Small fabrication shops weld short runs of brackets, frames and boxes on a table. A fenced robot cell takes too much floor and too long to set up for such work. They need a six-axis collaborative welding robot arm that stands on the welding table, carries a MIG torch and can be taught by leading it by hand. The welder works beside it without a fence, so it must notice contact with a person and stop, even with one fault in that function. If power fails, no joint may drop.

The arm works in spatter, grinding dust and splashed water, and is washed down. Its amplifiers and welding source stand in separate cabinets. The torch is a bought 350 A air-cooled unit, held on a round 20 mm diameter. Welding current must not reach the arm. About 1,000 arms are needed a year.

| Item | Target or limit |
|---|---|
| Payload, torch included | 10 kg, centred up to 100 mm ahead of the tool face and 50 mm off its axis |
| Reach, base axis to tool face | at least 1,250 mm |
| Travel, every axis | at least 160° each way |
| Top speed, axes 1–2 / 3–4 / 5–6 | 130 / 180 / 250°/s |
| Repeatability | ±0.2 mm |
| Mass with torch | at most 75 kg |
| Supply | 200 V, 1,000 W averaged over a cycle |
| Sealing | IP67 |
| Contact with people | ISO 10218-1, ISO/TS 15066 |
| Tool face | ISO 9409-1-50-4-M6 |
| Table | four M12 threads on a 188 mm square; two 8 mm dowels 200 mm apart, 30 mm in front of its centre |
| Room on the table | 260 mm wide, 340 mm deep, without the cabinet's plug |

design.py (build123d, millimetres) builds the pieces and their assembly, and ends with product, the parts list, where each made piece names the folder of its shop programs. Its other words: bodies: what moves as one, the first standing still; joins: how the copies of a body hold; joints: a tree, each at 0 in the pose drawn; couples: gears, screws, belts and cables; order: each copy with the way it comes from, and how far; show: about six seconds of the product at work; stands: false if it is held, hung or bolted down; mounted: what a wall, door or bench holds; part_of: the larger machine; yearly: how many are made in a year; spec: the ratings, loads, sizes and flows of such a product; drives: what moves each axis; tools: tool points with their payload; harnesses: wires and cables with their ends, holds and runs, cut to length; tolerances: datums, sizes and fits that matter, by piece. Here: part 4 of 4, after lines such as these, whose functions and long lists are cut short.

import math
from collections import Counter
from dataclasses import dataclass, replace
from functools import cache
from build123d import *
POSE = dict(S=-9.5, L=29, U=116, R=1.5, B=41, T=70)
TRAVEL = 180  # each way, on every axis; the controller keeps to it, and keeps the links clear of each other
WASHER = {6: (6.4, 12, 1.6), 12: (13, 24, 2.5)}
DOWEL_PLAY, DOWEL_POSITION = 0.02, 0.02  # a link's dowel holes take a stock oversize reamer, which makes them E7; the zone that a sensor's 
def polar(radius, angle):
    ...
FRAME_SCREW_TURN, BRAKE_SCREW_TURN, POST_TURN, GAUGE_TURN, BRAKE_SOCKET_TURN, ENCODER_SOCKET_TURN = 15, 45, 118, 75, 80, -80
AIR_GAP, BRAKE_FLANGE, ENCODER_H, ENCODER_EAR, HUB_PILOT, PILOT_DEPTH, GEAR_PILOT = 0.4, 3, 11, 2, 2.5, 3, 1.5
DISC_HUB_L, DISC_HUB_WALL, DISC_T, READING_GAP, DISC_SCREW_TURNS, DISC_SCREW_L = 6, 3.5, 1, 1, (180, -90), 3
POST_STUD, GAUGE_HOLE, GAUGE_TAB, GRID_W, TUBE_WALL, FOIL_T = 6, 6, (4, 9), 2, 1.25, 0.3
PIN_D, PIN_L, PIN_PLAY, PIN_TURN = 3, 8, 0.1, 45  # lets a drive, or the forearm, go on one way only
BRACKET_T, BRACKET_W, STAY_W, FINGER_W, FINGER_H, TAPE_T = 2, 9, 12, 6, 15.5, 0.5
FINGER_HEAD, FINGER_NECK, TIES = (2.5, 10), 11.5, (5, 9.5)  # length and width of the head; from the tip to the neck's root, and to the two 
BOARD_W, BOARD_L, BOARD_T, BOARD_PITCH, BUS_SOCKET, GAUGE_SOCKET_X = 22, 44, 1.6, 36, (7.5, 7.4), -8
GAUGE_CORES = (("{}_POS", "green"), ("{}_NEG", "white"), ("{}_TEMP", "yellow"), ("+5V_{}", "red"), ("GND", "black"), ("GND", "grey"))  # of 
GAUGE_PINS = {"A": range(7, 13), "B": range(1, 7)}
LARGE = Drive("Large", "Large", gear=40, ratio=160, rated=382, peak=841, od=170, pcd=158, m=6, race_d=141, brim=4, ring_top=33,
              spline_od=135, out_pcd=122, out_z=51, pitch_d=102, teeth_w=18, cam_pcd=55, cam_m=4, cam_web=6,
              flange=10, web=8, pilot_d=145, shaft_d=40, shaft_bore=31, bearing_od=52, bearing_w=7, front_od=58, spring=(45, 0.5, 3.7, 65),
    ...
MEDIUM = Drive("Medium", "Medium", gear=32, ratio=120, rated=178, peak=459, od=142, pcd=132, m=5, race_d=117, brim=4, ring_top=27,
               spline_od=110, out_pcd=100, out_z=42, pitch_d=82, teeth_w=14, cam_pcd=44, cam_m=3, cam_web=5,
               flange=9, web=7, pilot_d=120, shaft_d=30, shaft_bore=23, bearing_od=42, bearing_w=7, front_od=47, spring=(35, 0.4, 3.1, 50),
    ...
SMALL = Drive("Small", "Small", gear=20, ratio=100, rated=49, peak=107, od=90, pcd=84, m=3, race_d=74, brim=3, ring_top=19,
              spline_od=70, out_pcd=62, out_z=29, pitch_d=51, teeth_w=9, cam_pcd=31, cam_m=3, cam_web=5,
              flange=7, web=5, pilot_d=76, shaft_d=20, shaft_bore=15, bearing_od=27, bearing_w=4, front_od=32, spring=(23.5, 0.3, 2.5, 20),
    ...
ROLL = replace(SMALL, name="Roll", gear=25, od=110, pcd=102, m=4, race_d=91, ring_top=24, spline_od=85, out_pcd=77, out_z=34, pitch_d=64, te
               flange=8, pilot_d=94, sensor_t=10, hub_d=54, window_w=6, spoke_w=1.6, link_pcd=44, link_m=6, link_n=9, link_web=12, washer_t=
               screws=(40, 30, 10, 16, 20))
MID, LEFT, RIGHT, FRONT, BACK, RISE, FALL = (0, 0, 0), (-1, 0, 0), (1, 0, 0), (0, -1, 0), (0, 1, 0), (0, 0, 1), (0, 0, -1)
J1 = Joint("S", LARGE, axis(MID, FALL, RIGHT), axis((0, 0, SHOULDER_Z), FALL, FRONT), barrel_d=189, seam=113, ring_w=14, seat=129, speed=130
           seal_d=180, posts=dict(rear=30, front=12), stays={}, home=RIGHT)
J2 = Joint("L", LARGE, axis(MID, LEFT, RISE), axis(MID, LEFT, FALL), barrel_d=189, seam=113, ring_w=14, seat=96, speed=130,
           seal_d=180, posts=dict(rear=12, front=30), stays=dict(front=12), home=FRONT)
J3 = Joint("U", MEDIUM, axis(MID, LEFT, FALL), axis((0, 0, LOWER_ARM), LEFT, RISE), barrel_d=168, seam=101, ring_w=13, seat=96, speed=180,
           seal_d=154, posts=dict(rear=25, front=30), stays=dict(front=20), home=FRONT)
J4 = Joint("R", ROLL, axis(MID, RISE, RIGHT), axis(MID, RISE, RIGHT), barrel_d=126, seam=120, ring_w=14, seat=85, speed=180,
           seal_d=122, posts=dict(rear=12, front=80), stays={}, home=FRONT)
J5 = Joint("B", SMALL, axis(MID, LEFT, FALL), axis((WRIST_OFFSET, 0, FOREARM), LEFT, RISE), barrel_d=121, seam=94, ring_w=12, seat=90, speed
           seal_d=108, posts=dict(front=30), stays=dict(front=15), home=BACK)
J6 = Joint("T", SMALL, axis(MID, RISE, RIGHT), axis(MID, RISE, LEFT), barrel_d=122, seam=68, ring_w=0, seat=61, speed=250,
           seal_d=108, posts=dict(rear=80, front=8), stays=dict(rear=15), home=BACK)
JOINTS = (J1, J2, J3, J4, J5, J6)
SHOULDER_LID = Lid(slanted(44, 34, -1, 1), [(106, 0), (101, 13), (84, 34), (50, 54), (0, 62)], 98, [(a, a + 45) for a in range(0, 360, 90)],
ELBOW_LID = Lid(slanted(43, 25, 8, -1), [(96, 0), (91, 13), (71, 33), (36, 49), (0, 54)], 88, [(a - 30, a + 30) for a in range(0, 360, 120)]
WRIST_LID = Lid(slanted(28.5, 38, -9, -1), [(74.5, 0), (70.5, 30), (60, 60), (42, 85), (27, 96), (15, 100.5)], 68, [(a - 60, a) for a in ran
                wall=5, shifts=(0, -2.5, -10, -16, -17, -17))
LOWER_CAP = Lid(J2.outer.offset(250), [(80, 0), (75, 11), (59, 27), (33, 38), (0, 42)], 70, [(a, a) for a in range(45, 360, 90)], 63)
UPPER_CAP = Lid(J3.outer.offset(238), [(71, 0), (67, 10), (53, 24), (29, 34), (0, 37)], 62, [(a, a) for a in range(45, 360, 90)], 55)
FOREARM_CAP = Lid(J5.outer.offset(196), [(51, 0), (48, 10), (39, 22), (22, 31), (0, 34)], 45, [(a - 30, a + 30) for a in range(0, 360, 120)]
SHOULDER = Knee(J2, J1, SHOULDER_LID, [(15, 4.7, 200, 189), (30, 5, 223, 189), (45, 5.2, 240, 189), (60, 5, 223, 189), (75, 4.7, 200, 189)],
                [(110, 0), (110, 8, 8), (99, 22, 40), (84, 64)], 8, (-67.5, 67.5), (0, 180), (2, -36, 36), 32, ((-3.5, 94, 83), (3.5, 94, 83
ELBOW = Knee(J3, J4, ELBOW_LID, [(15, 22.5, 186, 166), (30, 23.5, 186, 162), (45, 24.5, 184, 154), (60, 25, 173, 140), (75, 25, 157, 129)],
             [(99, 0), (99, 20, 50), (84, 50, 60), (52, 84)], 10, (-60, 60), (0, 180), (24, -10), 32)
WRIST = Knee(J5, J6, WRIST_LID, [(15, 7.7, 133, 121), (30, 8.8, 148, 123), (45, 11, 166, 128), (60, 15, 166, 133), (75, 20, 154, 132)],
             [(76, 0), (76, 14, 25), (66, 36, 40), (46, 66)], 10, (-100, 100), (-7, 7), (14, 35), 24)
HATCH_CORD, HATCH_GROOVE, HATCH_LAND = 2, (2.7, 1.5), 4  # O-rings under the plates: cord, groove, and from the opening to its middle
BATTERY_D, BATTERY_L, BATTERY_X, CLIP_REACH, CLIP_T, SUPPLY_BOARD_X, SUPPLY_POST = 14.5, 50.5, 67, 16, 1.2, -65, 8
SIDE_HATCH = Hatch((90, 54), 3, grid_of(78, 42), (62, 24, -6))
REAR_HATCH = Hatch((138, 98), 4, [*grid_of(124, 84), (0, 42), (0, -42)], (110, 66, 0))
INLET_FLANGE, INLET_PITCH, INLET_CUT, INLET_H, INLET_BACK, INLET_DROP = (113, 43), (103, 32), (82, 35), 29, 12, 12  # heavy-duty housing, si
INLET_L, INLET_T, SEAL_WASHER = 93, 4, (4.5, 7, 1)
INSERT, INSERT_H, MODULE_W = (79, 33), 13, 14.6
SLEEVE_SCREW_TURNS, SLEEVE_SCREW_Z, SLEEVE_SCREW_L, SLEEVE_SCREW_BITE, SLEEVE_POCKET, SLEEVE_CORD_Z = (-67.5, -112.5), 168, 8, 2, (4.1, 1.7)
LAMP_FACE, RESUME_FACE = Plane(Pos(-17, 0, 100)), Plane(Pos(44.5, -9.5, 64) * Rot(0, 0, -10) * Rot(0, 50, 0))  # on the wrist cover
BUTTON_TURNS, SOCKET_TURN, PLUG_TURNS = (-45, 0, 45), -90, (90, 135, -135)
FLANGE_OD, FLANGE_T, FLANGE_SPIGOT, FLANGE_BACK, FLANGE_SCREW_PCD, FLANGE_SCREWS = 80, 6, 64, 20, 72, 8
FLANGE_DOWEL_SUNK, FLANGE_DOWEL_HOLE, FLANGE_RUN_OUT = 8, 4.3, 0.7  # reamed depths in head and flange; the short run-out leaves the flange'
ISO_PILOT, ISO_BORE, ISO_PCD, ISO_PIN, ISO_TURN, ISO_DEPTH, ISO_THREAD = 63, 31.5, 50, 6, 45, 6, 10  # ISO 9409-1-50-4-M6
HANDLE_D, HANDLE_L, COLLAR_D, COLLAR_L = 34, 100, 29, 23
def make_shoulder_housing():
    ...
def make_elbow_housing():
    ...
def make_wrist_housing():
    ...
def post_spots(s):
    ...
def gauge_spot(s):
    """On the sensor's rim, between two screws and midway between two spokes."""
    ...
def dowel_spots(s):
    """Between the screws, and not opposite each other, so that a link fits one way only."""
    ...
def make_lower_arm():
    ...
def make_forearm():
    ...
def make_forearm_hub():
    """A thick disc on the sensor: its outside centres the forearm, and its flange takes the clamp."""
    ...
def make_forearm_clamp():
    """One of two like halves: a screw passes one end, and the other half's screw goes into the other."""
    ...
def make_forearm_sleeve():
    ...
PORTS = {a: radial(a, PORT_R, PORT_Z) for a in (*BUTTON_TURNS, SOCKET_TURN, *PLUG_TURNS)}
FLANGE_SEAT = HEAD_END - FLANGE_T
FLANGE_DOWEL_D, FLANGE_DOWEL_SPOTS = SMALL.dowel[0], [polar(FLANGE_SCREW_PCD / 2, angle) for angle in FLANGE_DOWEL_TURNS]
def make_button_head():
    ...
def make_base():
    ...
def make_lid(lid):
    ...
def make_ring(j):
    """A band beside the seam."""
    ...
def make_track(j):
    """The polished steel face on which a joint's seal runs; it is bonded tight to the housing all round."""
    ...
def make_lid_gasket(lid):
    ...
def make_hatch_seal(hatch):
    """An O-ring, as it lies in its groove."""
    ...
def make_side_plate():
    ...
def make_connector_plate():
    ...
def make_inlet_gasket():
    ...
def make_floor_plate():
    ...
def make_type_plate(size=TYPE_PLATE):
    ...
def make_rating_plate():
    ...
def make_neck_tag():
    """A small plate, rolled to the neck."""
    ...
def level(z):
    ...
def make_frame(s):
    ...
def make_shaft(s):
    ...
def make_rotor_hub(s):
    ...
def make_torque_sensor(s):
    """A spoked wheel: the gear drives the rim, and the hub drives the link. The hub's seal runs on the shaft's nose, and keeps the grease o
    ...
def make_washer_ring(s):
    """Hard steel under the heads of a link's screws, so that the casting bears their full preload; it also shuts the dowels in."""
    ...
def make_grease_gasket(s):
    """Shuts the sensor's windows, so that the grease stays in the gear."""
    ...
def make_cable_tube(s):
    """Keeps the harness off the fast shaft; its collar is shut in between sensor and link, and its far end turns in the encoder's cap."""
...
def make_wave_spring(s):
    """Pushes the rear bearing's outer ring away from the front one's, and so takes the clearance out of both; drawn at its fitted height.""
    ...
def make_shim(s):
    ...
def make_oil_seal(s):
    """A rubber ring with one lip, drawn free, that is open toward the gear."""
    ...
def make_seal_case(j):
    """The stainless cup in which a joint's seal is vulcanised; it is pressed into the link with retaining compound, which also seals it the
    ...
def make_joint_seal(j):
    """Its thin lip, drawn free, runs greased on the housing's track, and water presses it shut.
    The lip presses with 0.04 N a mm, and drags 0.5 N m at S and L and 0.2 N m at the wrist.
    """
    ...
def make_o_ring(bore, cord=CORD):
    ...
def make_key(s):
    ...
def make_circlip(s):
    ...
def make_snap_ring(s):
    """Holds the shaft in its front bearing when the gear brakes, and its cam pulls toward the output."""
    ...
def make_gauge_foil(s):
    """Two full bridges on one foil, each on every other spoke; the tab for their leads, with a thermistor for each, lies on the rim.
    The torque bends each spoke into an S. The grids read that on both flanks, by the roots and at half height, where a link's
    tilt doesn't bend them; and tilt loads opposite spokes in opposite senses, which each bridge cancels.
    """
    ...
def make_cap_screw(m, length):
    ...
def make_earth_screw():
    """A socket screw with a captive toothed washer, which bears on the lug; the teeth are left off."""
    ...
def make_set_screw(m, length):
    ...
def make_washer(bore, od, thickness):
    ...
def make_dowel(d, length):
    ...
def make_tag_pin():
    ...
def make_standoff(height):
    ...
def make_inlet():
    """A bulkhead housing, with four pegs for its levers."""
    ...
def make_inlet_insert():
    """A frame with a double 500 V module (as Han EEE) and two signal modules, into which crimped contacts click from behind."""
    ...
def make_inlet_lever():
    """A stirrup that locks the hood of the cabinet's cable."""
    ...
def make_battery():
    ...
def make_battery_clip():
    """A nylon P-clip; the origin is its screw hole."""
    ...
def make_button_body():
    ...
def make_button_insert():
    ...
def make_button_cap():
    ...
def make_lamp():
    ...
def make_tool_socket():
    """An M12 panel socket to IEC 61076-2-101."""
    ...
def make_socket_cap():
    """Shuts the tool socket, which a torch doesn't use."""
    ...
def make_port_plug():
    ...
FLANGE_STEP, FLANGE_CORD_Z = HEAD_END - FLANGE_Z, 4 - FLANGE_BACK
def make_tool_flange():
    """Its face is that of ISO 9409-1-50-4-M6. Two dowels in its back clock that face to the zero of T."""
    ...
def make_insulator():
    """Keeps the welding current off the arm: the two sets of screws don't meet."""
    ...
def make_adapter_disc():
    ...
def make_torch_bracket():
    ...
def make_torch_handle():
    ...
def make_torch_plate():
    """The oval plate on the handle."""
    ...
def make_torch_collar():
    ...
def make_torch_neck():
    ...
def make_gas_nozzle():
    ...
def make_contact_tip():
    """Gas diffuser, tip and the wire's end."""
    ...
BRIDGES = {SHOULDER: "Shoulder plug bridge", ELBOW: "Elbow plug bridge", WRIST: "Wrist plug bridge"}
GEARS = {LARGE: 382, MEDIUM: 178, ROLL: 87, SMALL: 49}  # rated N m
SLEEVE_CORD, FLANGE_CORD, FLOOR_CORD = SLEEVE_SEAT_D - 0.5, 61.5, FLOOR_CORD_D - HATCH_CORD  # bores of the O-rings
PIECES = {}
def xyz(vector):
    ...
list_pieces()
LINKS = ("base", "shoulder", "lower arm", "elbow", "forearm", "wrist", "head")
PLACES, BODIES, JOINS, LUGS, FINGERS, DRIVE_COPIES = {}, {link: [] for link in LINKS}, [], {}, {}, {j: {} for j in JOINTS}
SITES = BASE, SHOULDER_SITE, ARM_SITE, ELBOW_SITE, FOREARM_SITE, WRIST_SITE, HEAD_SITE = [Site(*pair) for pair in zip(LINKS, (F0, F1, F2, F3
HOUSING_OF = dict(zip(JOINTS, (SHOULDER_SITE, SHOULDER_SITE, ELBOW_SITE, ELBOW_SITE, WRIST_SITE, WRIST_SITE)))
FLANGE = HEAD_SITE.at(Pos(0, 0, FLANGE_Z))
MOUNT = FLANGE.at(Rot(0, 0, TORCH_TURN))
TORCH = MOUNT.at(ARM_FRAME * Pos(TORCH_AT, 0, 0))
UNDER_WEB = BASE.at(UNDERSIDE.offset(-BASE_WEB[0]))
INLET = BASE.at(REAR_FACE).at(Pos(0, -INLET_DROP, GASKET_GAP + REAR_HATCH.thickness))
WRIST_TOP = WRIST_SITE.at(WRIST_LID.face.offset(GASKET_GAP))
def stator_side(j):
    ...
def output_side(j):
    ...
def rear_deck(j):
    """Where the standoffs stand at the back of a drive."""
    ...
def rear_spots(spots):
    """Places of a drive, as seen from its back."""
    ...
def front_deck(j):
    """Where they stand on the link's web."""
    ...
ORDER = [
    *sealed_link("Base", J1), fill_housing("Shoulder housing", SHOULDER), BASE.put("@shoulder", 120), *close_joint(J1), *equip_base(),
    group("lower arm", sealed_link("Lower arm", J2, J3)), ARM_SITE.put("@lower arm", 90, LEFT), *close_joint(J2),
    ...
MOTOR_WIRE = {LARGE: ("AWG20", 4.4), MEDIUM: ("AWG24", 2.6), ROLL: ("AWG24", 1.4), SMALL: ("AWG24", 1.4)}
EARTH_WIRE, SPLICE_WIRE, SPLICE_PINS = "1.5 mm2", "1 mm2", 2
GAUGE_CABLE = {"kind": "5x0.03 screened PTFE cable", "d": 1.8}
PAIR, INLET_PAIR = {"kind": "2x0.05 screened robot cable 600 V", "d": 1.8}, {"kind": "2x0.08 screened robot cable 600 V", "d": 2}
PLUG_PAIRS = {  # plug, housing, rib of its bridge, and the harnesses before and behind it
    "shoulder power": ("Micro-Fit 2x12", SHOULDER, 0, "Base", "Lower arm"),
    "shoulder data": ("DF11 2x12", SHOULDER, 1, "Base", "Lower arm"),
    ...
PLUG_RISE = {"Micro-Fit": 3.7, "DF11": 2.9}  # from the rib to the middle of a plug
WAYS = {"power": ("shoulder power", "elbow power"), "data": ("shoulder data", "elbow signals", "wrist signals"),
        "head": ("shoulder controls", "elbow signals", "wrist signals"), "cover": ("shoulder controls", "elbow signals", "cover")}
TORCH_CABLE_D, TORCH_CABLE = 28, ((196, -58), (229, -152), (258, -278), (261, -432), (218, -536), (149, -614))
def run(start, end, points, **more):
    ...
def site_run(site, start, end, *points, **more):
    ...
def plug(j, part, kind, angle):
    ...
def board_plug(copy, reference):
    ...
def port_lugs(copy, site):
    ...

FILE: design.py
def arch(deck, spot, height):
    """From a joint's tie over to a socket beside it."""
    return [deck.point(share * spot[0], share * spot[1], height) for share in (0.25, 0.75)]


def fine(net, start, end, colour, amps, size="AWG28"):
    return [net, start, end, f"{size} PTFE {colour}", amps]


LOOMS = {name: {"name": name, "after": after, "ends": {}, "holds": {}, "runs": [], "wires": [], "cables": []} for name, after in (
    ("Base", "Inlet insert-1"), ("Lower arm", FINGERS["U front"][0]), ("Forearm", FINGERS["R front"][0]), ("Head", FINGERS["T front"][0]), ("Wrist cover", "Resume button-1"))}
WRIST_WAYS = {  # from B's rear tie, round T's standoffs, to the sockets
    "B motor": ((28, 12, -6), (22, 12, -22), (-5, 11, -28), (-22, 2, -29)), "B brake": ((27, 8, -6), (22, -14, -15), (4, -33, -12), (-22, -31, -5)),
    "B encoder": ((30, 18, -2), (26, 36, -8), (0, 37, -10), (-22, 28, -5)), "T motor": ((29, 12, -2), (35, 7, -10), (30, 1, -7)),
    "T brake": ((27, 18, 0), (20, 29, -4), (7, 29, -2)), "T encoder": ((33, 10, -2), (40, -8, -6), (24, -24, -11), (6, -26, -4)),
}
PINS_TAKEN = Counter()


def add_end(loom, name, end, start, points):
    loom["ends"][name] = end
    loom["runs"].append(run(start, name, points))


def tie_down(loom, name):
    """Two ties on a finger; the one by its head has the finger's name."""
    tape, site = FINGERS[name]
    for hold, back in zip((name, f"{name} root"), TIES):
        loom["holds"][hold] = {"tie": tape, "at": site.point(0, 0, -back), "along": site.way()}
    loom["runs"].append({"via": [name, TIES[1] - TIES[0], f"{name} root"]})


def add_lug(loom, name, start, site, *points):
    add_end(loom, name, LUGS[name], start, [site.point(*point) for point in points])


def cross_joint(loom, j):
    """The ties of a joint, the length that twists between them, the way over the bracket to its stay, and the branches to its sensor board."""
    s, n, front = j.drive, j.name, front_deck(j)
    post, over = post_spots(s)[0][0], j.brackets["front"] + 22
    tie_down(loom, f"{n} rear")
    tie_down(loom, f"{n} front")
    loom["runs"].append(run(f"{n} front root", f"{n} rear root", [rear_deck(j).point(0, 0, ENCODER_H)] * (j is J5)))
    if f"{n} stay" in FINGERS:
        tie_down(loom, f"{n} stay")
        if j is J1:  # the splice of the motors' earth wires lies in this stretch
            loom["ends"]["motor earths"] = {"by": "splice", "at": front.point(-50, 9, 22), "along": front.way((1, -0.2, 0.5))}
            loom["runs"].append(run("S stay root", "motor earths", [], cover="braid"))
            start, way = "motor earths", [(-26, 3, 35), (-7, 0, 36)]
        else:
            bar, aside = post - 8 - s.bundle_r, s.stay[1]
            start, way = f"{n} stay root", [(bar - 4, aside, j.stays["front"] + 12), (bar, aside, over - 20), (bar + 5, aside / 2, over), (-5, 0, over)]
        loom["runs"].append(site_run(front, start, f"{n} front", *way, cover="braid"))
    for use, reference, side in [("in", "J1", 1)] + [("out", "J3", -1)] * (j is not J6):
        name, socket_, (x, y) = f"{n} board {use}", board_plug(DRIVE_COPIES[j]["board"], reference), (s.board_x + BUS_SOCKET[0], side * BUS_SOCKET[1])
        if f"{n} stay" not in FINGERS or (use == "out") != (j is J2):
            add_end(loom, name, socket_, f"{n} front", arch(front, (x, y), over))
        elif j is J5:
            add_end(loom, name, socket_, "B stay root", [front.point(along, s.post_r / 2, s.board_post + 24) for along in (-10, x - 12)])
        else:  # the long branch from the stay is tied to a bar on its way
            holder, height = ("front bracket", j.brackets["front"]) if j is J1 else ("stay", j.stays["front"])
            loom["holds"][f"{n} bar"] = {"tie": DRIVE_COPIES[j][holder], "at": front.point(post, side * s.post_r / 2, height + BRACKET_T + 2.5), "along": front.way(BACK)}
            loom["runs"].append(site_run(front, f"{n} stay root", f"{n} bar", (post - 18, side * (s.post_r / 2 + 14), height + 8), cover="braid"))
            add_end(loom, name, socket_, f"{n} bar", [front.point(post + 14, side * 13, height + 8), front.point(x - 14, 1.5 * y, s.board_post + 24)])


def serve_housing(loom, entry, other):
    """From the tie at which the harness comes into a housing, to the sockets of both its drives."""
    for j in (entry, other):
        deck = rear_deck(j)
        for end, part, kind, angle in (("motor", "motor lead", "Micro-Fit 2x2", 0), ("brake", "brake core", "JST PH 2", BRAKE_SOCKET_TURN), ("encoder", "encoder", "JST GH 9", ENCODER_SOCKET_TURN)):
            (x, y), = rear_spots([socket_mouth(j.drive, angle).origin])
            if entry is J5:
                points = [WRIST_SITE.point(*point) for point in WRIST_WAYS[f"{j.name} {end}"]]
            else:
                points = arch(deck, (x, y), j.brackets["rear"] + 24) if j is entry else [deck.point(0.7 * x, 0.8 * y or 12, 38), deck.point(x, y, 28)]
            add_end(loom, f"{j.name} {end}", plug(j, part, kind, angle), f"{entry.name} rear", points)


def add_plug_pair(name, before, behind):
    """Each lead bows from its joint's tie round one end of the rib, and is tied there; only the cover's own stays free, to come off with it."""
    kind, k, rib, first_loom, second_loom = PLUG_PAIRS[name]
    bridge, site = f"{BRIDGES[k]}-1", HOUSING_OF[k.first].at(k.lid.face).at(Pos(k.ribs[rib], 0, BRACKET_T + PLUG_RISE[kind.split()[0]]))
    for half, other, own, mate, start, side in (("socket", "plug", first_loom, second_loom, before, -1), ("plug", "socket", second_loom, first_loom, behind, 1)):
        loom, tie, bow = LOOMS[own], f"{name} {half} tie", [site.point(0, side * (k.rib_l + 8), 10)]
        if start in FINGERS:
            finger = FINGERS[start][1]
            leaves = (site.frame.inverse() * finger.frame * Pos(0, 0, 9)).position
            way = [(leaves.X, side * (abs(leaves.Y) + 8), leaves.Z), (leaves.X / 4, side * (k.rib_l + 10), math.copysign(13, leaves.Z))]
            loom["holds"][tie] = {"tie": bridge, "at": site.point(0, side * (k.rib_l - TIES[0]), 0), "along": site.way(BACK), "after": bridge}
            loom["runs"].append(site_run(site, start, tie, *way, cover="braid"))
            start, bow = tie, []
        add_end(loom, f"{name} {half}", {"by": kind, "body": site.body, "at": site.point(*MID), "out": site.way((0, side, 0)), "row": site.way(RIGHT),
                                         "mates": f"{mate}.{name} {other}", "after": bridge, "fitted_in_place": True}, start, bow)


def lay_base():
    loom, back = LOOMS["Base"], INLET.at(level(-INLET_BACK))
    loom["ends"]["inlet"] = {"on": "Inlet-1", "drawn": "Inlet insert-1", "by": "heavy-duty 92", "amps": 16, "mm2": 4, "at": back.point(*MID), "out": back.way(FALL)}
    cross_joint(loom, J1)
    loom["runs"].append(run("inlet", "S stay", []))
    add_lug(loom, "base earth out", "S stay root", BASE, (-16, 63, 35), (-26, 58, 45))
    for name, reference, y in (("supply in", "J1", 10), ("supply out", "J2", 0)):
        add_end(loom, name, board_plug("Supply board-1", reference), "S stay root", [BASE.point(-20, 46, 26), BASE.point(-50, y + 6, 18)])
    serve_housing(loom, J1, J2)
    add_lug(loom, "shoulder earth in", "S rear", SHOULDER_SITE, (6, -12, -10), (32, -46, 6))


def lay_lower_arm():
    """Between its two stays the harness is drawn straight, and can't swing as far as the tube's wall."""
    loom = LOOMS["Lower arm"]
    for j, use in ((J2, "in"), (J3, "out")):
        cross_joint(loom, j)
        add_lug(loom, f"lower arm earth {use}", f"{j.name} front", front_deck(j), (-8, -8, j.brackets["front"] + 22), (-33, -26, j.brackets["front"] + 8), (-33, -32, 14))
    loom["runs"].append(run("L stay", "U stay", [], cover="braid"))
    serve_housing(loom, J3, J4)
    add_lug(loom, "elbow earth in", "U rear", ELBOW_SITE, (4, 8, 2), (34, 40, 6))


def lay_forearm():
    """Its length in the tube has 50 mm to spare, so that the forearm can be drawn off far enough to reach the hub."""
    loom = LOOMS["Forearm"]
    cross_joint(loom, J4)
    at_the_hub = {*loom["ends"], *loom["holds"]}
    cross_joint(loom, J5)
    loom["runs"].append(site_run(FOREARM_SITE, "R front", "B stay", (4, 19, 278), (23, 0, 308), (4, -20, 338), (-15, 0, 368), (3, 19, 400), cover="braid"))
    serve_housing(loom, J5, J6)
    for name, place in {**loom["ends"], **loom["holds"]}.items():  # the tail goes through B once the wrist is on
        if name not in at_the_hub:
            place["after"] = FINGERS["B front"][0]
    add_lug(loom, "forearm earth in", "B stay root", front_deck(J5), (-27, 4, 22), (-24, -18, 18), (-22, -20, 6))
    add_lug(loom, "forearm earth out", "B front", front_deck(J5), (-1, -8, 68), (-3, -28, 52), (-9, -33, 22), (-14, -33, 7))
    add_lug(loom, "wrist earth in", "B rear", WRIST_SITE, (27, 18, -7), (16, 28, -28), (3, 34, -40))


def lay_head():
    loom = LOOMS["Head"]
    cross_joint(loom, J6)
    add_lug(loom, "head earth in", "T front", front_deck(J6), (-8, -5, 28), (-22, -16, 22), (-26, -20, 7))
    for name, copy, angle in (*[(f"button {k}", f"Button insert-{k}", angle) for k, angle in enumerate(BUTTON_TURNS, 1)], ("tool", "Tool socket-1", SOCKET_TURN)):
        add_end(loom, name, {**port_lugs(copy, HEAD_SITE.at(PORTS[angle])), "after": copy}, "T front",
                [HEAD_SITE.point(*polar(r, angle), z) for r, z in ((8, 145), (20, 139), (27, 129))])


def lay_wrist_cover():
    loom = LOOMS["Wrist cover"]
    loom["holds"]["cover"] = {"by": "tape", "on": "Wrist cover-1", "at": WRIST_TOP.point(-7, 57, 48), "along": WRIST_TOP.way()}
    for name, copy, face in (("lamp", "Status lamp-1", LAMP_FACE), ("resume", "Resume button insert-1", RESUME_FACE)):
        add_end(loom, name, port_lugs(copy, WRIST_TOP.at(face)), "cover", [])


def couple_looms():
    for name in ("shoulder power", "shoulder data", "shoulder controls"):
        add_plug_pair(name, "S rear", "L rear")
    for name in ("elbow power", "elbow signals"):
        add_plug_pair(name, "U rear", "R rear")
    for name, behind in (("wrist signals", "T rear"), ("cover", "cover")):
        add_plug_pair(name, "B rear", behind)
    del LOOMS["Wrist cover"]["ends"]["cover plug"]["after"]
    add_lug(LOOMS["Lower arm"], "shoulder earth out", "L rear", SHOULDER_SITE, (6, 10, 2), (34, 46, 10))
    add_lug(LOOMS["Forearm"], "elbow earth out", "R rear", ELBOW_SITE, (6, -10, 11), (34, -40, 4))
    add_lug(LOOMS["Head"], "wrist earth out", "T rear", WRIST_SITE, (3, -7, -96), (3, -22, -80), (2, -32, -48))


def free_pin(end, count=1):
    PINS_TAKEN[end] += count
    return end, PINS_TAKEN[end] - count + 1


def loom_of(end):
    return next(loom for loom in LOOMS.values() if end in loom["ends"])


def legs(way, start, end, count=1):
    """The stretches from one (end, pin) to another, through the plug pairs between their harnesses."""
    first_loom, last_loom = (list(LOOMS).index(loom_of(name)["name"]) for name, _ in (start, end))
    crossings = [free_pin(pair, count) for pair in WAYS[way][first_loom:last_loom]]
    stops = [start, *[(f"{pair} {half}", pin) for pair, pin in crossings for half in ("socket", "plug")], end]
    return zip(stops[::2], stops[1::2])


def connect(net, way, start, end, colour, amps=0.05, size="AWG28"):
    for (a, pin_a), (b, pin_b) in legs(way, start, end):
        loom_of(a)["wires"].append(fine(net, f"{a}.{pin_a}", f"{b}.{pin_b}", f"flex 600 V {colour}", amps, size))


def connect_pair(net, start, end):
    """A screened pair takes three pins in a row; the third is the screen's."""
    for (a, pin_a), (b, pin_b) in legs("data", start, end, 3):
        cores = [[f"{net}_{core}", str(pin_a + k), str(pin_b + k), colour, 0.03] for k, (core, colour) in enumerate((("P", "white"), ("N", "blue"), ("SCREEN", "grey")))]
        loom_of(a)["cables"].append({**(INLET_PAIR if loom_of(a) is LOOMS["Base"] else PAIR), "from": a, "to": b, "cores": cores})


def connect_all():
    for j in JOINTS:
        size, amps = MOTOR_WIRE[j.drive]
        for pin, (phase, colour) in enumerate(zip("UVW", ("red", "white", "black")), 1):
            connect(f"{j.name}_{phase}", "power", free_pin("inlet"), (f"{j.name} motor", pin), colour, amps, size)
        connect("PE", "power", ("motor earths", 1), (f"{j.name} motor", 4), "green-yellow", 0, size)
    for _ in range(SPLICE_PINS):
        connect("PE", "power", free_pin("inlet"), ("motor earths", 1), "green-yellow", 0, SPLICE_WIRE)
    for before, behind in zip(LINKS, LINKS[1:]):
        connect("PE", "power", (f"{before} earth out", 1), (f"{behind} earth in", 1), "green-yellow", 0, EARTH_WIRE)
    for j in JOINTS:
        for pin, (net, colour) in enumerate((("BRAKE", "yellow"), ("BRAKE_0V", "blue")), 1):
            connect(f"{j.name}_{net}", "power", free_pin("inlet"), (f"{j.name} brake", pin), colour, 0.45)
    for pin, (net, colour) in enumerate((("+24V", "red"), ("GND", "black")), 1):
        connect(net, "data", free_pin("inlet"), ("supply in", pin), colour, 0.35, "AWG26")
    for net, end, colour in (("RESUME_24V", ("resume", 1), "brown"), ("RESUME", ("resume", 2), "white"), ("LAMP", ("lamp", 1), "green"), ("LAMP_0V", ("lamp", 2), "blue")):
        connect(net, "cover", free_pin("inlet"), end, colour)
    for k in (1, 2, 3):
        connect("BUTTON_24V", "head", (f"button {k - 1}", 1) if k > 1 else free_pin("inlet"), (f"button {k}", 1), "brown")
        connect(f"BUTTON_{k}", "head", free_pin("inlet"), (f"button {k}", 2), "white")
    for pin, colour in enumerate(("brown", "white", "blue", "black", "grey"), 1):
        connect(f"TOOL_{pin}", "head", free_pin("inlet"), ("tool", pin), colour, 0.5)
    for before, j in zip((None, *JOINTS), JOINTS):
        encoder, board = f"{j.name} encoder", f"{j.name} board in"
        connect_pair(f"{j.name}_ANGLE", free_pin("inlet", 3), (encoder, 4))
        for pin, (net, colour, amps, size) in enumerate((("+12V", "orange", 0.3, "AWG26"), ("GND", "black", 0.3, "AWG26"), ("BACKUP", "violet", 0.01, "AWG28")), 1):
            connect(net, "data", (f"{before.name} encoder", pin + 6) if before else ("supply out", pin), (encoder, pin), colour, amps, size)
            if net != "BACKUP":
                connect(net, "data", (f"{before.name} board out", pin) if before else ("supply out", pin + 3), (board, pin), colour, amps, size)
        for bus, pin in (("TORQUE_A", 3), ("TORQUE_B", 6)):
            connect_pair(bus, (f"{before.name} board out", pin) if before else free_pin("inlet", 3), (board, pin))


def link_harnesses():
    for step in (lay_base, lay_lower_arm, lay_forearm, lay_head, lay_wrist_cover, couple_looms, connect_all):
        step()
    return LOOMS.values()


def gauge_leads(j):
    s, out, deck, spot = j.drive, output_side(j), front_deck(j), gauge_spot(j.drive)
    foil, board = f"{j.name} gauges", f"{j.name} converters"
    ends = {foil: {"on": DRIVE_COPIES[j]["gauge foil"], "by": "lead", "at": out.point(*spot, s.sensor_face + FOIL_T), "out": out.way(), "row": out.way((*polar(1, GAUGE_TURN + 90), 0)), "pitch": 0.75},
            board: board_plug(DRIVE_COPIES[j]["board"], "J2")}
    way = [(*spot, 0), (*spot, s.board_post + 8), ((spot[0] + s.board_x + GAUGE_SOCKET_X) / 2, spot[1] / 2, s.board_post + 22)]
    cables = [{**GAUGE_CABLE, "from": foil, "to": board, "cores": [[net.format(channel), str(pin), str(pin), colour, 0.01] for pin, (net, colour) in zip(pins, GAUGE_CORES)]}
              for channel, pins in GAUGE_PINS.items()]
    return {"name": f"Gauge leads {j.name}", "after": DRIVE_COPIES[j]["board"], "ends": ends, "runs": [site_run(deck, foil, board, *way)], "cables": cables}


def inlet_earth():
    terminal = INLET.at(Pos(5 - INSERT[0] / 2, 0, -INLET_BACK))
    ends = {"terminal": {"on": "Inlet insert-1", "by": "ferrule", "at": terminal.point(*MID), "out": terminal.way(FALL)}, "base earth in": LUGS["base earth in"]}
    return {"name": "Inlet earth", "after": "Inlet-1", "ends": ends, "runs": [site_run(BASE, "terminal", "base earth in", (40, 88, 34))],
            "wires": [fine("PE", "terminal.1", "base earth in.1", "flex 600 V green-yellow", 0, EARTH_WIRE)]}


def battery_leads():
    """The cell parts at a plug behind the right side plate, and slides out of its clip there."""
    cell, pair = UNDER_WEB.at(Pos(BATTERY_X, -BATTERY_L / 2, BATTERY_D / 2 + CLIP_T)), {"by": "JST SM 2", "at": BASE.point(86, 5, 32), "row": RISE}
    poles = list(enumerate((("CELL", "red"), ("GND", "black")), 1))
    return [{"name": "Battery tail", "after": "@battery",
             "ends": {"cell": {"on": "Battery-1", "by": "lead", "at": cell.point(*MID), "out": cell.way((0, -1, 0)), "row": RIGHT, "pitch": 2},
                      "cell plug": {**pair, "out": (0, 1, 0), "mates": "Battery leads.cell socket"}},
             "runs": [site_run(BASE, "cell", "cell plug", (77, 40, 37))],
             "wires": [fine(net, f"cell.{k}", f"cell plug.{k}", colour, 0.01) for k, (net, colour) in poles]},
            {"name": "Battery leads", "after": "@battery",
             "ends": {"cell socket": {**pair, "out": (0, -1, 0), "mates": "Battery tail.cell plug"}, "backup": {"board": "Supply board-1", "ref": "J3"}},
             "holds": {"post": {"tie": DRIVE_COPIES[J1]["front bracket"], "at": front_deck(J1).point(post_spots(LARGE)[0][0], -18, J1.brackets["front"] + BRACKET_T + 1), "along": RIGHT}},
             "runs": [site_run(BASE, "cell socket", "post", (72, -22, 26), (50, -5, 25), (38, 22, 28), cover="twisted"), site_run(BASE, "post", "backup", (-22, 10, 27), (-50, -12, 18), cover="twisted")],
             "wires": [fine(net, f"cell socket.{k}", f"backup.{k}", colour, 0.01) for k, (net, colour) in poles]}]


def torch_cable():
    """Current, gas and wire in one hose."""
    *points, last = [MOUNT.point(x, 0, z) for x, z in TORCH_CABLE]
    ends = {"torch": {"on": "Torch collar-1", "by": "lead", "at": TORCH.point(0, 0, -HANDLE_L - COLLAR_L), "out": TORCH.way(FALL)},
            "feeder": {"by": "open", "body": "head", "at": last, "out": xyz((Vector(points[-1]) - Vector(last)).normalized())}}
    return {"name": "Torch cable", "ends": ends, "runs": [run("torch", "feeder", points)],
            "cables": [{"kind": "black MIG torch cable, 350 A", "d": TORCH_CABLE_D, "from": "torch", "to": "feeder"}]}


HARNESSES = [*link_harnesses(), inlet_earth(), *map(gauge_leads, JOINTS), *battery_leads(), torch_cable()]


def placed(name, piece):
    return [place * piece for place in PLACES[name]]


if __name__ == "__main__":
    assembly = Compound(children=[
        *placed("Base", make_base()),  # Base
        *placed("Shoulder housing", make_shoulder_housing()),  # Shoulder housing
        *placed("Lower arm", make_lower_arm()),  # Lower arm
        *placed("Elbow housing", make_elbow_housing()),  # Elbow housing
        *placed("Forearm", make_forearm()),  # Forearm
        *placed("Wrist housing", make_wrist_housing()),  # Wrist housing
        *placed("Button head", make_button_head()),  # Button head
        *placed("Shoulder cover", make_lid(SHOULDER_LID)),  # Shoulder cover
        *placed("Elbow cover", make_lid(ELBOW_LID)),  # Elbow cover
        *placed("Wrist cover", make_lid(WRIST_LID)),  # Wrist cover
        *placed("Shoulder cap", make_lid(LOWER_CAP)),  # Shoulder cap
        *placed("Elbow cap", make_lid(UPPER_CAP)),  # Elbow cap
        *placed("Forearm cap", make_lid(FOREARM_CAP)),  # Forearm cap
        *placed("Shoulder cover gasket", make_lid_gasket(SHOULDER_LID)),  # Shoulder cover gasket
        *placed("Elbow cover gasket", make_lid_gasket(ELBOW_LID)),  # Elbow cover gasket
        *placed("Wrist cover gasket", make_lid_gasket(WRIST_LID)),  # Wrist cover gasket
        *placed("Shoulder cap gasket", make_lid_gasket(LOWER_CAP)),  # Shoulder cap gasket
        *placed("Elbow cap gasket", make_lid_gasket(UPPER_CAP)),  # Elbow cap gasket
        *placed("Forearm cap gasket", make_lid_gasket(FOREARM_CAP)),  # Forearm cap gasket
        *placed("Inlet gasket", make_inlet_gasket()),  # Inlet gasket
        *placed("Shoulder ring", make_ring(J1)),  # Shoulder ring
        *placed("Elbow ring", make_ring(J3)),  # Elbow ring
        *placed("Forearm ring", make_ring(J4)),  # Forearm ring
        *placed("Wrist ring", make_ring(J5)),  # Wrist ring
        *placed("Shoulder track", make_track(J1)),  # Shoulder track
        *placed("Elbow track", make_track(J3)),  # Elbow track
        *placed("Forearm track", make_track(J4)),  # Forearm track
        *placed("Wrist track", make_track(J5)),  # Wrist track
        *placed("Head track", make_track(J6)),  # Head track
        *placed("Forearm hub", make_forearm_hub()),  # Forearm hub
        *placed("Forearm clamp", make_forearm_clamp()),  # Forearm clamp
        *placed("Forearm sleeve", make_forearm_sleeve()),  # Forearm sleeve
        *placed("Forearm joint seal", make_joint_seal(J4)),  # Forearm joint seal
        *placed("Forearm joint seal case", make_seal_case(J4)),  # Forearm joint seal case
        *placed("Side plate", make_side_plate()),  # Side plate
        *placed("Connector plate", make_connector_plate()),  # Connector plate
        *placed("Floor plate", make_floor_plate()),  # Floor plate
        *placed("Rating plate", make_rating_plate()),  # Rating plate
        *placed("Type plate", make_type_plate()),  # Type plate
        *placed("Neck tag", make_neck_tag()),  # Neck tag
        *placed("Shoulder plug bridge", make_plug_bridge(SHOULDER)),  # Shoulder plug bridge
        *placed("Elbow plug bridge", make_plug_bridge(ELBOW)),  # Elbow plug bridge
        *placed("Wrist plug bridge", make_plug_bridge(WRIST)),  # Wrist plug bridge
        *placed("Sensor board", make_board()),  # Sensor board
        *placed("End sensor board", make_board()),  # End sensor board
        *placed("Supply board", make_board()),  # Supply board
        *placed("Tool flange", make_tool_flange()),  # Tool flange
        *placed("Insulator", make_insulator()),  # Insulator
        *placed("Adapter disc", make_adapter_disc()),  # Adapter disc
        *placed("Torch bracket", make_torch_bracket()),  # Torch bracket
        *placed("Large drive frame", make_frame(LARGE)),  # Large drive frame
        *placed("Large motor shaft", make_shaft(LARGE)),  # Large motor shaft
        *placed("Large rotor hub", make_rotor_hub(LARGE)),  # Large rotor hub
        *placed("Large torque sensor", make_torque_sensor(LARGE)),  # Large torque sensor
        *placed("Large washer ring", make_washer_ring(LARGE)),  # Large washer ring
        *placed("Large dowel", make_dowel(*LARGE.dowel[:2])),  # Large dowel
        *placed("Large grease gasket", make_grease_gasket(LARGE)),  # Large grease gasket
        *placed("Large cable tube", make_cable_tube(LARGE)),  # Large cable tube
        *placed("Large cable bracket", make_cable_bracket(LARGE)),  # Large cable bracket
        *placed("Large cable stay", make_cable_stay(LARGE)),  # Large cable stay
        *placed("Large flexspline", make_flexspline(LARGE)),  # Large flexspline
        *placed("Large output bearing race", make_outer_race(LARGE)),  # Large output bearing race
        *placed("Large circular spline", make_circular_spline(LARGE)),  # Large circular spline
        *placed("Large wave generator", make_wave_generator(LARGE)),  # Large wave generator
        *placed("Large stator", make_stator(LARGE)),  # Large stator
        *placed("Large winding", make_winding(LARGE)),  # Large winding
        *placed("Large motor lead", make_motor_lead(LARGE)),  # Large motor lead
        *placed("Large rotor", make_rotor(LARGE)),  # Large rotor
        *placed("Large brake core", make_brake_core(LARGE)),  # Large brake core
        *placed("Large brake coil", make_brake_coil(LARGE)),  # Large brake coil
        *placed("Large brake armature", make_brake_armature(LARGE)),  # Large brake armature
        *placed("Large brake disc", make_brake_lining(LARGE)),  # Large brake disc
        *placed("Large brake hub", make_brake_hub(LARGE)),  # Large brake hub
        *placed("Large encoder", make_encoder(LARGE)),  # Large encoder
        *placed("Large encoder disc", make_encoder_disc(LARGE)),  # Large encoder disc
        *placed("Large front bearing inner ring", make_bearing_inner(LARGE, "front")),  # Large front bearing inner ring
        *placed("Large front bearing outer ring", make_bearing_outer(LARGE, "front")),  # Large front bearing outer ring
        *placed("Large rear bearing inner ring", make_bearing_inner(LARGE, "rear")),  # Large rear bearing inner ring
        *placed("Large rear bearing outer ring", make_bearing_outer(LARGE, "rear")),  # Large rear bearing outer ring
        *placed("Large wave spring", make_wave_spring(LARGE)),  # Large wave spring
        *placed("Large shim", make_shim(LARGE)),  # Large shim
        *placed("Large oil seal", make_oil_seal(LARGE)),  # Large oil seal
        *placed("Large joint seal", make_joint_seal(J1)),  # Large joint seal
        *placed("Large joint seal case", make_seal_case(J1)),  # Large joint seal case
        *placed("Large gear O-ring", make_o_ring(LARGE.race_d + 2)),  # Large gear O-ring
        *placed("Large gauge foil", make_gauge_foil(LARGE)),  # Large gauge foil
        *placed("Large key", make_key(LARGE)),  # Large key

        *placed("Large circlip", make_circlip(LARGE)),  # Large circlip
        *placed("Large snap ring", make_snap_ring(LARGE)),  # Large snap ring
        *placed("Medium drive frame", make_frame(MEDIUM)),  # Medium drive frame
        *placed("Medium motor shaft", make_shaft(MEDIUM)),  # Medium motor shaft
        *placed("Medium rotor hub", make_rotor_hub(MEDIUM)),  # Medium rotor hub
        *placed("Medium torque sensor", make_torque_sensor(MEDIUM)),  # Medium torque sensor
        *placed("Medium washer ring", make_washer_ring(MEDIUM)),  # Medium washer ring
        *placed("Medium dowel", make_dowel(*MEDIUM.dowel[:2])),  # Medium dowel
        *placed("Medium grease gasket", make_grease_gasket(MEDIUM)),  # Medium grease gasket
        *placed("Medium cable tube", make_cable_tube(MEDIUM)),  # Medium cable tube
        *placed("Medium cable bracket", make_cable_bracket(MEDIUM)),  # Medium cable bracket
        *placed("Medium cable stay", make_cable_stay(MEDIUM)),  # Medium cable stay
        *placed("Medium flexspline", make_flexspline(MEDIUM)),  # Medium flexspline
        *placed("Medium output bearing race", make_outer_race(MEDIUM)),  # Medium output bearing race
        *placed("Medium circular spline", make_circular_spline(MEDIUM)),  # Medium circular spline
        *placed("Medium wave generator", make_wave_generator(MEDIUM)),  # Medium wave generator
        *placed("Medium stator", make_stator(MEDIUM)),  # Medium stator
        *placed("Medium winding", make_winding(MEDIUM)),  # Medium winding
        *placed("Medium motor lead", make_motor_lead(MEDIUM)),  # Medium motor lead
        *placed("Medium rotor", make_rotor(MEDIUM)),  # Medium rotor
        *placed("Medium brake core", make_brake_core(MEDIUM)),  # Medium brake core
        *placed("Medium brake coil", make_brake_coil(MEDIUM)),  # Medium brake coil
        *placed("Medium brake armature", make_brake_armature(MEDIUM)),  # Medium brake armature
        *placed("Medium brake disc", make_brake_lining(MEDIUM)),  # Medium brake disc
        *placed("Medium brake hub", make_brake_hub(MEDIUM)),  # Medium brake hub
        *placed("Medium encoder", make_encoder(MEDIUM)),  # Medium encoder
        *placed("Medium encoder disc", make_encoder_disc(MEDIUM)),  # Medium encoder disc
        *placed("Medium front bearing inner ring", make_bearing_inner(MEDIUM, "front")),  # Medium front bearing inner ring
        *placed("Medium front bearing outer ring", make_bearing_outer(MEDIUM, "front")),  # Medium front bearing outer ring
        *placed("Medium rear bearing inner ring", make_bearing_inner(MEDIUM, "rear")),  # Medium rear bearing inner ring
        *placed("Medium rear bearing outer ring", make_bearing_outer(MEDIUM, "rear")),  # Medium rear bearing outer ring
        *placed("Medium wave spring", make_wave_spring(MEDIUM)),  # Medium wave spring
        *placed("Medium shim", make_shim(MEDIUM)),  # Medium shim
        *placed("Medium oil seal", make_oil_seal(MEDIUM)),  # Medium oil seal
        *placed("Medium joint seal", make_joint_seal(J3)),  # Medium joint seal
        *placed("Medium joint seal case", make_seal_case(J3)),  # Medium joint seal case
        *placed("Medium gear O-ring", make_o_ring(MEDIUM.race_d + 2)),  # Medium gear O-ring
        *placed("Medium gauge foil", make_gauge_foil(MEDIUM)),  # Medium gauge foil
        *placed("Medium key", make_key(MEDIUM)),  # Medium key
        *placed("Medium circlip", make_circlip(MEDIUM)),  # Medium circlip
        *placed("Medium snap ring", make_snap_ring(MEDIUM)),  # Medium snap ring
        *placed("Small drive frame", make_frame(SMALL)),  # Small drive frame
        *placed("Small motor shaft", make_shaft(SMALL)),  # Small motor shaft
        *placed("Small rotor hub", make_rotor_hub(SMALL)),  # Small rotor hub
        *placed("Small torque sensor", make_torque_sensor(SMALL)),  # Small torque sensor
        *placed("Small washer ring", make_washer_ring(SMALL)),  # Small washer ring
        *placed("Small dowel", make_dowel(*SMALL.dowel[:2])),  # Small dowel
        *placed("Small grease gasket", make_grease_gasket(SMALL)),  # Small grease gasket
        *placed("Small cable tube", make_cable_tube(SMALL)),  # Small cable tube
        *placed("Small cable bracket", make_cable_bracket(SMALL)),  # Small cable bracket
        *placed("Small cable stay", make_cable_stay(SMALL)),  # Small cable stay
        *placed("Small flexspline", make_flexspline(SMALL)),  # Small flexspline
        *placed("Small output bearing race", make_outer_race(SMALL)),  # Small output bearing race
        *placed("Small circular spline", make_circular_spline(SMALL)),  # Small circular spline
        *placed("Small wave generator", make_wave_generator(SMALL)),  # Small wave generator
        *placed("Small stator", make_stator(SMALL)),  # Small stator
        *placed("Small winding", make_winding(SMALL)),  # Small winding
        *placed("Small motor lead", make_motor_lead(SMALL)),  # Small motor lead
        *placed("Small rotor", make_rotor(SMALL)),  # Small rotor
        *placed("Small brake core", make_brake_core(SMALL)),  # Small brake core
        *placed("Small brake coil", make_brake_coil(SMALL)),  # Small brake coil
        *placed("Small brake armature", make_brake_armature(SMALL)),  # Small brake armature
        *placed("Small brake disc", make_brake_lining(SMALL)),  # Small brake disc
        *placed("Small brake hub", make_brake_hub(SMALL)),  # Small brake hub
        *placed("Small encoder", make_encoder(SMALL)),  # Small encoder
        *placed("Small encoder disc", make_encoder_disc(SMALL)),  # Small encoder disc
        *placed("Small front bearing inner ring", make_bearing_inner(SMALL, "front")),  # Small front bearing inner ring
        *placed("Small front bearing outer ring", make_bearing_outer(SMALL, "front")),  # Small front bearing outer ring
        *placed("Small rear bearing inner ring", make_bearing_inner(SMALL, "rear")),  # Small rear bearing inner ring
        *placed("Small rear bearing outer ring", make_bearing_outer(SMALL, "rear")),  # Small rear bearing outer ring
        *placed("Small wave spring", make_wave_spring(SMALL)),  # Small wave spring
        *placed("Small shim", make_shim(SMALL)),  # Small shim
        *placed("Small oil seal", make_oil_seal(SMALL)),  # Small oil seal
        *placed("Small joint seal", make_joint_seal(J5)),  # Small joint seal
        *placed("Small joint seal case", make_seal_case(J5)),  # Small joint seal case
        *placed("Small gear O-ring", make_o_ring(SMALL.race_d + 2)),  # Small gear O-ring
        *placed("Small gauge foil", make_gauge_foil(SMALL)),  # Small gauge foil
        *placed("Small key", make_key(SMALL)),  # Small key
        *placed("Small circlip", make_circlip(SMALL)),  # Small circlip
        *placed("Small snap ring", make_snap_ring(SMALL)),  # Small snap ring
        *placed("Roll drive frame", make_frame(ROLL)),  # Roll drive frame
        *placed("Roll motor shaft", make_shaft(ROLL)),  # Roll motor shaft
        *placed("Roll torque sensor", make_torque_sensor(ROLL)),  # Roll torque sensor
        *placed("Roll grease gasket", make_grease_gasket(ROLL)),  # Roll grease gasket
        *placed("Roll cable tube", make_cable_tube(ROLL)),  # Roll cable tube
        *placed("Roll flexspline", make_flexspline(ROLL)),  # Roll flexspline
        *placed("Roll output bearing race", make_outer_race(ROLL)),  # Roll output bearing race
        *placed("Roll circular spline", make_circular_spline(ROLL)),  # Roll circular spline
        *placed("Roll wave generator", make_wave_generator(ROLL)),  # Roll wave generator
        *placed("Roll gauge foil", make_gauge_foil(ROLL)),  # Roll gauge foil
        *placed("Roll gear O-ring", make_o_ring(ROLL.race_d + 2)),  # Roll gear O-ring
        *placed("Button", make_button_body()),  # Button
        *placed("Button face", make_button_cap()),  # Button face
        *placed("Button insert", make_button_insert()),  # Button insert
        *placed("Resume button", make_button_body()),  # Resume button
        *placed("Resume button face", make_button_cap()),  # Resume button face
        *placed("Resume button insert", make_button_insert()),  # Resume button insert
        *placed("Status lamp", make_lamp()),  # Status lamp
        *placed("Tool socket", make_tool_socket()),  # Tool socket
        *placed("Socket cap", make_socket_cap()),  # Socket cap
        *placed("Port plug", make_port_plug()),  # Port plug
        *placed("Inlet", make_inlet()),  # Inlet
        *placed("Inlet insert", make_inlet_insert()),  # Inlet insert
        *placed("Inlet lever", make_inlet_lever()),  # Inlet lever
        *placed("Battery", make_battery()),  # Battery
        *placed("Battery clip", make_battery_clip()),  # Battery clip
        *placed("Standoff M3x8", make_standoff(8)),  # Standoff M3x8
        *placed("Standoff M3x12", make_standoff(12)),  # Standoff M3x12
        *placed("Standoff M3x15", make_standoff(15)),  # Standoff M3x15
        *placed("Standoff M3x20", make_standoff(20)),  # Standoff M3x20
        *placed("Standoff M3x25", make_standoff(25)),  # Standoff M3x25
        *placed("Standoff M3x30", make_standoff(30)),  # Standoff M3x30
        *placed("Standoff M3x80", make_standoff(80)),  # Standoff M3x80
        *placed("Finger tape", make_finger_tape()),  # Finger tape
        *placed("Torch body", make_torch_handle()),  # Torch body
        *placed("Torch plate", make_torch_plate()),  # Torch plate
        *placed("Torch collar", make_torch_collar()),  # Torch collar
        *placed("Torch neck", make_torch_neck()),  # Torch neck
        *placed("Gas nozzle", make_gas_nozzle()),  # Gas nozzle
        *placed("Contact tip", make_contact_tip()),  # Contact tip
        *placed("Sealing washer", make_washer(*SEAL_WASHER)),  # Sealing washer
        *placed("Sleeve O-ring", make_o_ring(SLEEVE_CORD)),  # Sleeve O-ring
        *placed("Flange O-ring", make_o_ring(FLANGE_CORD)),  # Flange O-ring
        *placed("Side plate O-ring", make_hatch_seal(SIDE_HATCH)),  # Side plate O-ring
        *placed("Connector plate O-ring", make_hatch_seal(REAR_HATCH)),  # Connector plate O-ring
        *placed("Floor plate O-ring", make_o_ring(FLOOR_CORD, HATCH_CORD)),  # Floor plate O-ring
        *placed("Set screw", make_set_screw(4, SLEEVE_SCREW_L)),  # Set screw
        *placed("Encoder set screw", make_set_screw(3, DISC_SCREW_L)),  # Encoder set screw
        *placed("Flange pin", make_dowel(ISO_PIN, 10)),  # Flange pin
        *placed("Clocking pin", make_dowel(PIN_D, PIN_L)),  # Clocking pin
        *placed("Tag pin", make_tag_pin()),  # Tag pin
        *placed("Earth screw", make_earth_screw()),  # Earth screw
        *placed("Insulator washer", make_washer(*WASHER[6])),  # Insulator washer
        *placed("Anchor washer", make_washer(*WASHER[12])),  # Anchor washer
        *placed("Anchor bolt", make_cap_screw(12, 35)),  # Anchor bolt
        *placed("Screw M3x6", make_cap_screw(3, 6)),  # Screw M3x6
        *placed("Screw M3x8", make_cap_screw(3, 8)),  # Screw M3x8
        *placed("Screw M3x10", make_cap_screw(3, 10)),  # Screw M3x10
        *placed("Screw M3x12", make_cap_screw(3, 12)),  # Screw M3x12
        *placed("Screw M3x25", make_cap_screw(3, 25)),  # Screw M3x25
        *placed("Screw M3x35", make_cap_screw(3, 35)),  # Screw M3x35
        *placed("Screw M4x8", make_cap_screw(4, 8)),  # Screw M4x8
        *placed("Screw M4x10", make_cap_screw(4, 10)),  # Screw M4x10
        *placed("Screw M4x12", make_cap_screw(4, 12)),  # Screw M4x12
        *placed("Screw M4x14", make_cap_screw(4, 14)),  # Screw M4x14
        *placed("Screw M4x16", make_cap_screw(4, 16)),  # Screw M4x16
        *placed("Screw M4x20", make_cap_screw(4, 20)),  # Screw M4x20
        *placed("Screw M4x30", make_cap_screw(4, 30)),  # Screw M4x30
        *placed("Screw M4x40", make_cap_screw(4, 40)),  # Screw M4x40
        *placed("Screw M5x14", make_cap_screw(5, 14)),  # Screw M5x14
        *placed("Screw M5x16", make_cap_screw(5, 16)),  # Screw M5x16
        *placed("Screw M5x20", make_cap_screw(5, 20)),  # Screw M5x20
        *placed("Screw M5x35", make_cap_screw(5, 35)),  # Screw M5x35
        *placed("Screw M5x45", make_cap_screw(5, 45)),  # Screw M5x45
        *placed("Screw M6x20", make_cap_screw(6, 20)),  # Screw M6x20
        *placed("Screw M6x30", make_cap_screw(6, 30)),  # Screw M6x30
        *placed("Screw M6x40", make_cap_screw(6, 40)),  # Screw M6x40
        *placed("Screw M6x55", make_cap_screw(6, 55)),  # Screw M6x55
        *placed("Screw M8x25", make_cap_screw(8, 25)),  # Screw M8x25
    ])


def hinge(j):
    parent, child = SITES[JOINTS.index(j):][:2]
    return {"name": j.name, "type": "hinge", "on": parent.body, "moves": child.body, "at": stator_side(j).point(*MID),
            "axis": child.way(RIGHT if j.name in "LUB" else RISE), "range": [-TRAVEL - POSE[j.name], TRAVEL - POSE[j.name]]}


def rotor_hinge(j):
    return {"name": f"{j.name} rotor", "type": "hinge", "on": HOUSING_OF[j].body, "moves": f"{j.name} rotor", "at": hinge(j)["at"], "axis": hinge(j)["axis"]}


def reduction(j):
    """The flexspline is held and the ring gear is the output, so the rotor makes one turn more than the catalogue's ratio."""
    sense, copies = 1 if hinge(j)["on"] == HOUSING_OF[j].body else -1, DRIVE_COPIES[j]
    return {"follows": f"{j.name} rotor", "drive": j.name, "ratio": sense * (j.drive.ratio + 1), "between": [copies["wave generator"], copies["circular spline"]], "unit": True}


def dowel_tolerances(s):
    """Sensors and links are reamed apart and must interchange: the dowels stand in a close position, and the link's holes have a little play."""
    return {"features": [{"at": xyz((*spot, s.hub_face - s.dowel[3] / 2)), "size": "H7", "position": DOWEL_POSITION} for spot in dowel_spots(s)]}


def flange_dowel_tolerances(z):
    """Heads and flanges interchange in the same way."""
    return {"features": [{"at": xyz((*spot, z)), "size": "H7", "position": DOWEL_POSITION} for spot in FLANGE_DOWEL_SPOTS]}


def move(angles, seconds, **how):
    return {"move": dict(zip(POSE, angles)), "seconds": seconds, **how}


SHOW = [
    move((-18, 4, -20, -1, 16, -7), 0.7),
    move((-21.7, 9.8, -14.3, 8, 8, -18), 0.4),
    move((-15, 8.2, -10.1, 10, 4.6, -13), 0.5, steady=True),
    move((-7.7, 7.3, -7.5, 12, 2, -7), 0.5, steady=True),
    move((0, 7.2, -6.7, 13.7, 0.3, -1), 0.5, steady=True),
    move((7.8, 7.8, -7.7, 15, -0.6, 5), 0.5, steady=True),
    move((15.6, 8.2, -15, -3, 6.7, -17), 0.4),
    move((20.9, 0.5, -0.8, -18, -10, -44), 0.5, steady=True),
    move((23.5, -3.8, 8.3, -21, -14, -38), 0.5, steady=True),
    move((20, -15, -4, -7, 17, -56), 0.5),
    move((160, -20, -15, 45, -45, 60), 1.7),
    move((0, 0, 0, 0, 0, 0), 1.9),
]
ANCHORS = [copy for copy in BODIES["base"] if copy.startswith("Anchor bolt")]
product = {
    "name": "Collaborative welding robot arm, six axes, 10 kg",
    "yearly": 1000,
    "pieces": PIECES,
    "bodies": BODIES,
    "joins": JOINS,
    "joints": [hinge(j) for j in JOINTS] + [rotor_hinge(j) for j in JOINTS],
    "couples": [reduction(j) for j in JOINTS],
    "drives": [{"joint": j.name, "by": [DRIVE_COPIES[j]["stator"], DRIVE_COPIES[j]["rotor"]], "rated": j.drive.rated, "peak": j.drive.peak, "speed": j.speed, "brake": True}
               for j in JOINTS],
    "tools": [{"on": "Tool flange-1", "at": FLANGE.point(*MID), "payload_kg": 10}],
    "tolerances": {**{f"{s.name} torque sensor": dowel_tolerances(s) for s in GEARS},
                   "Button head": flange_dowel_tolerances(FLANGE_SEAT - FLANGE_DOWEL_SUNK / 2), "Tool flange": flange_dowel_tolerances(FLANGE_STEP - FLANGE_T + FLANGE_DOWEL_HOLE / 2)},
    "harnesses": HARNESSES,
    "order": ORDER,
    "show": SHOW,
    "stands": False,
    "mounted": ["Base-1", *ANCHORS],
    "part_of": "welding table",
    "spec": {"grams": 65000, "volts": 200, "watts": 1000, "ip": 67, "mates": [["Tool flange-1", "PCD 50"]]},
}
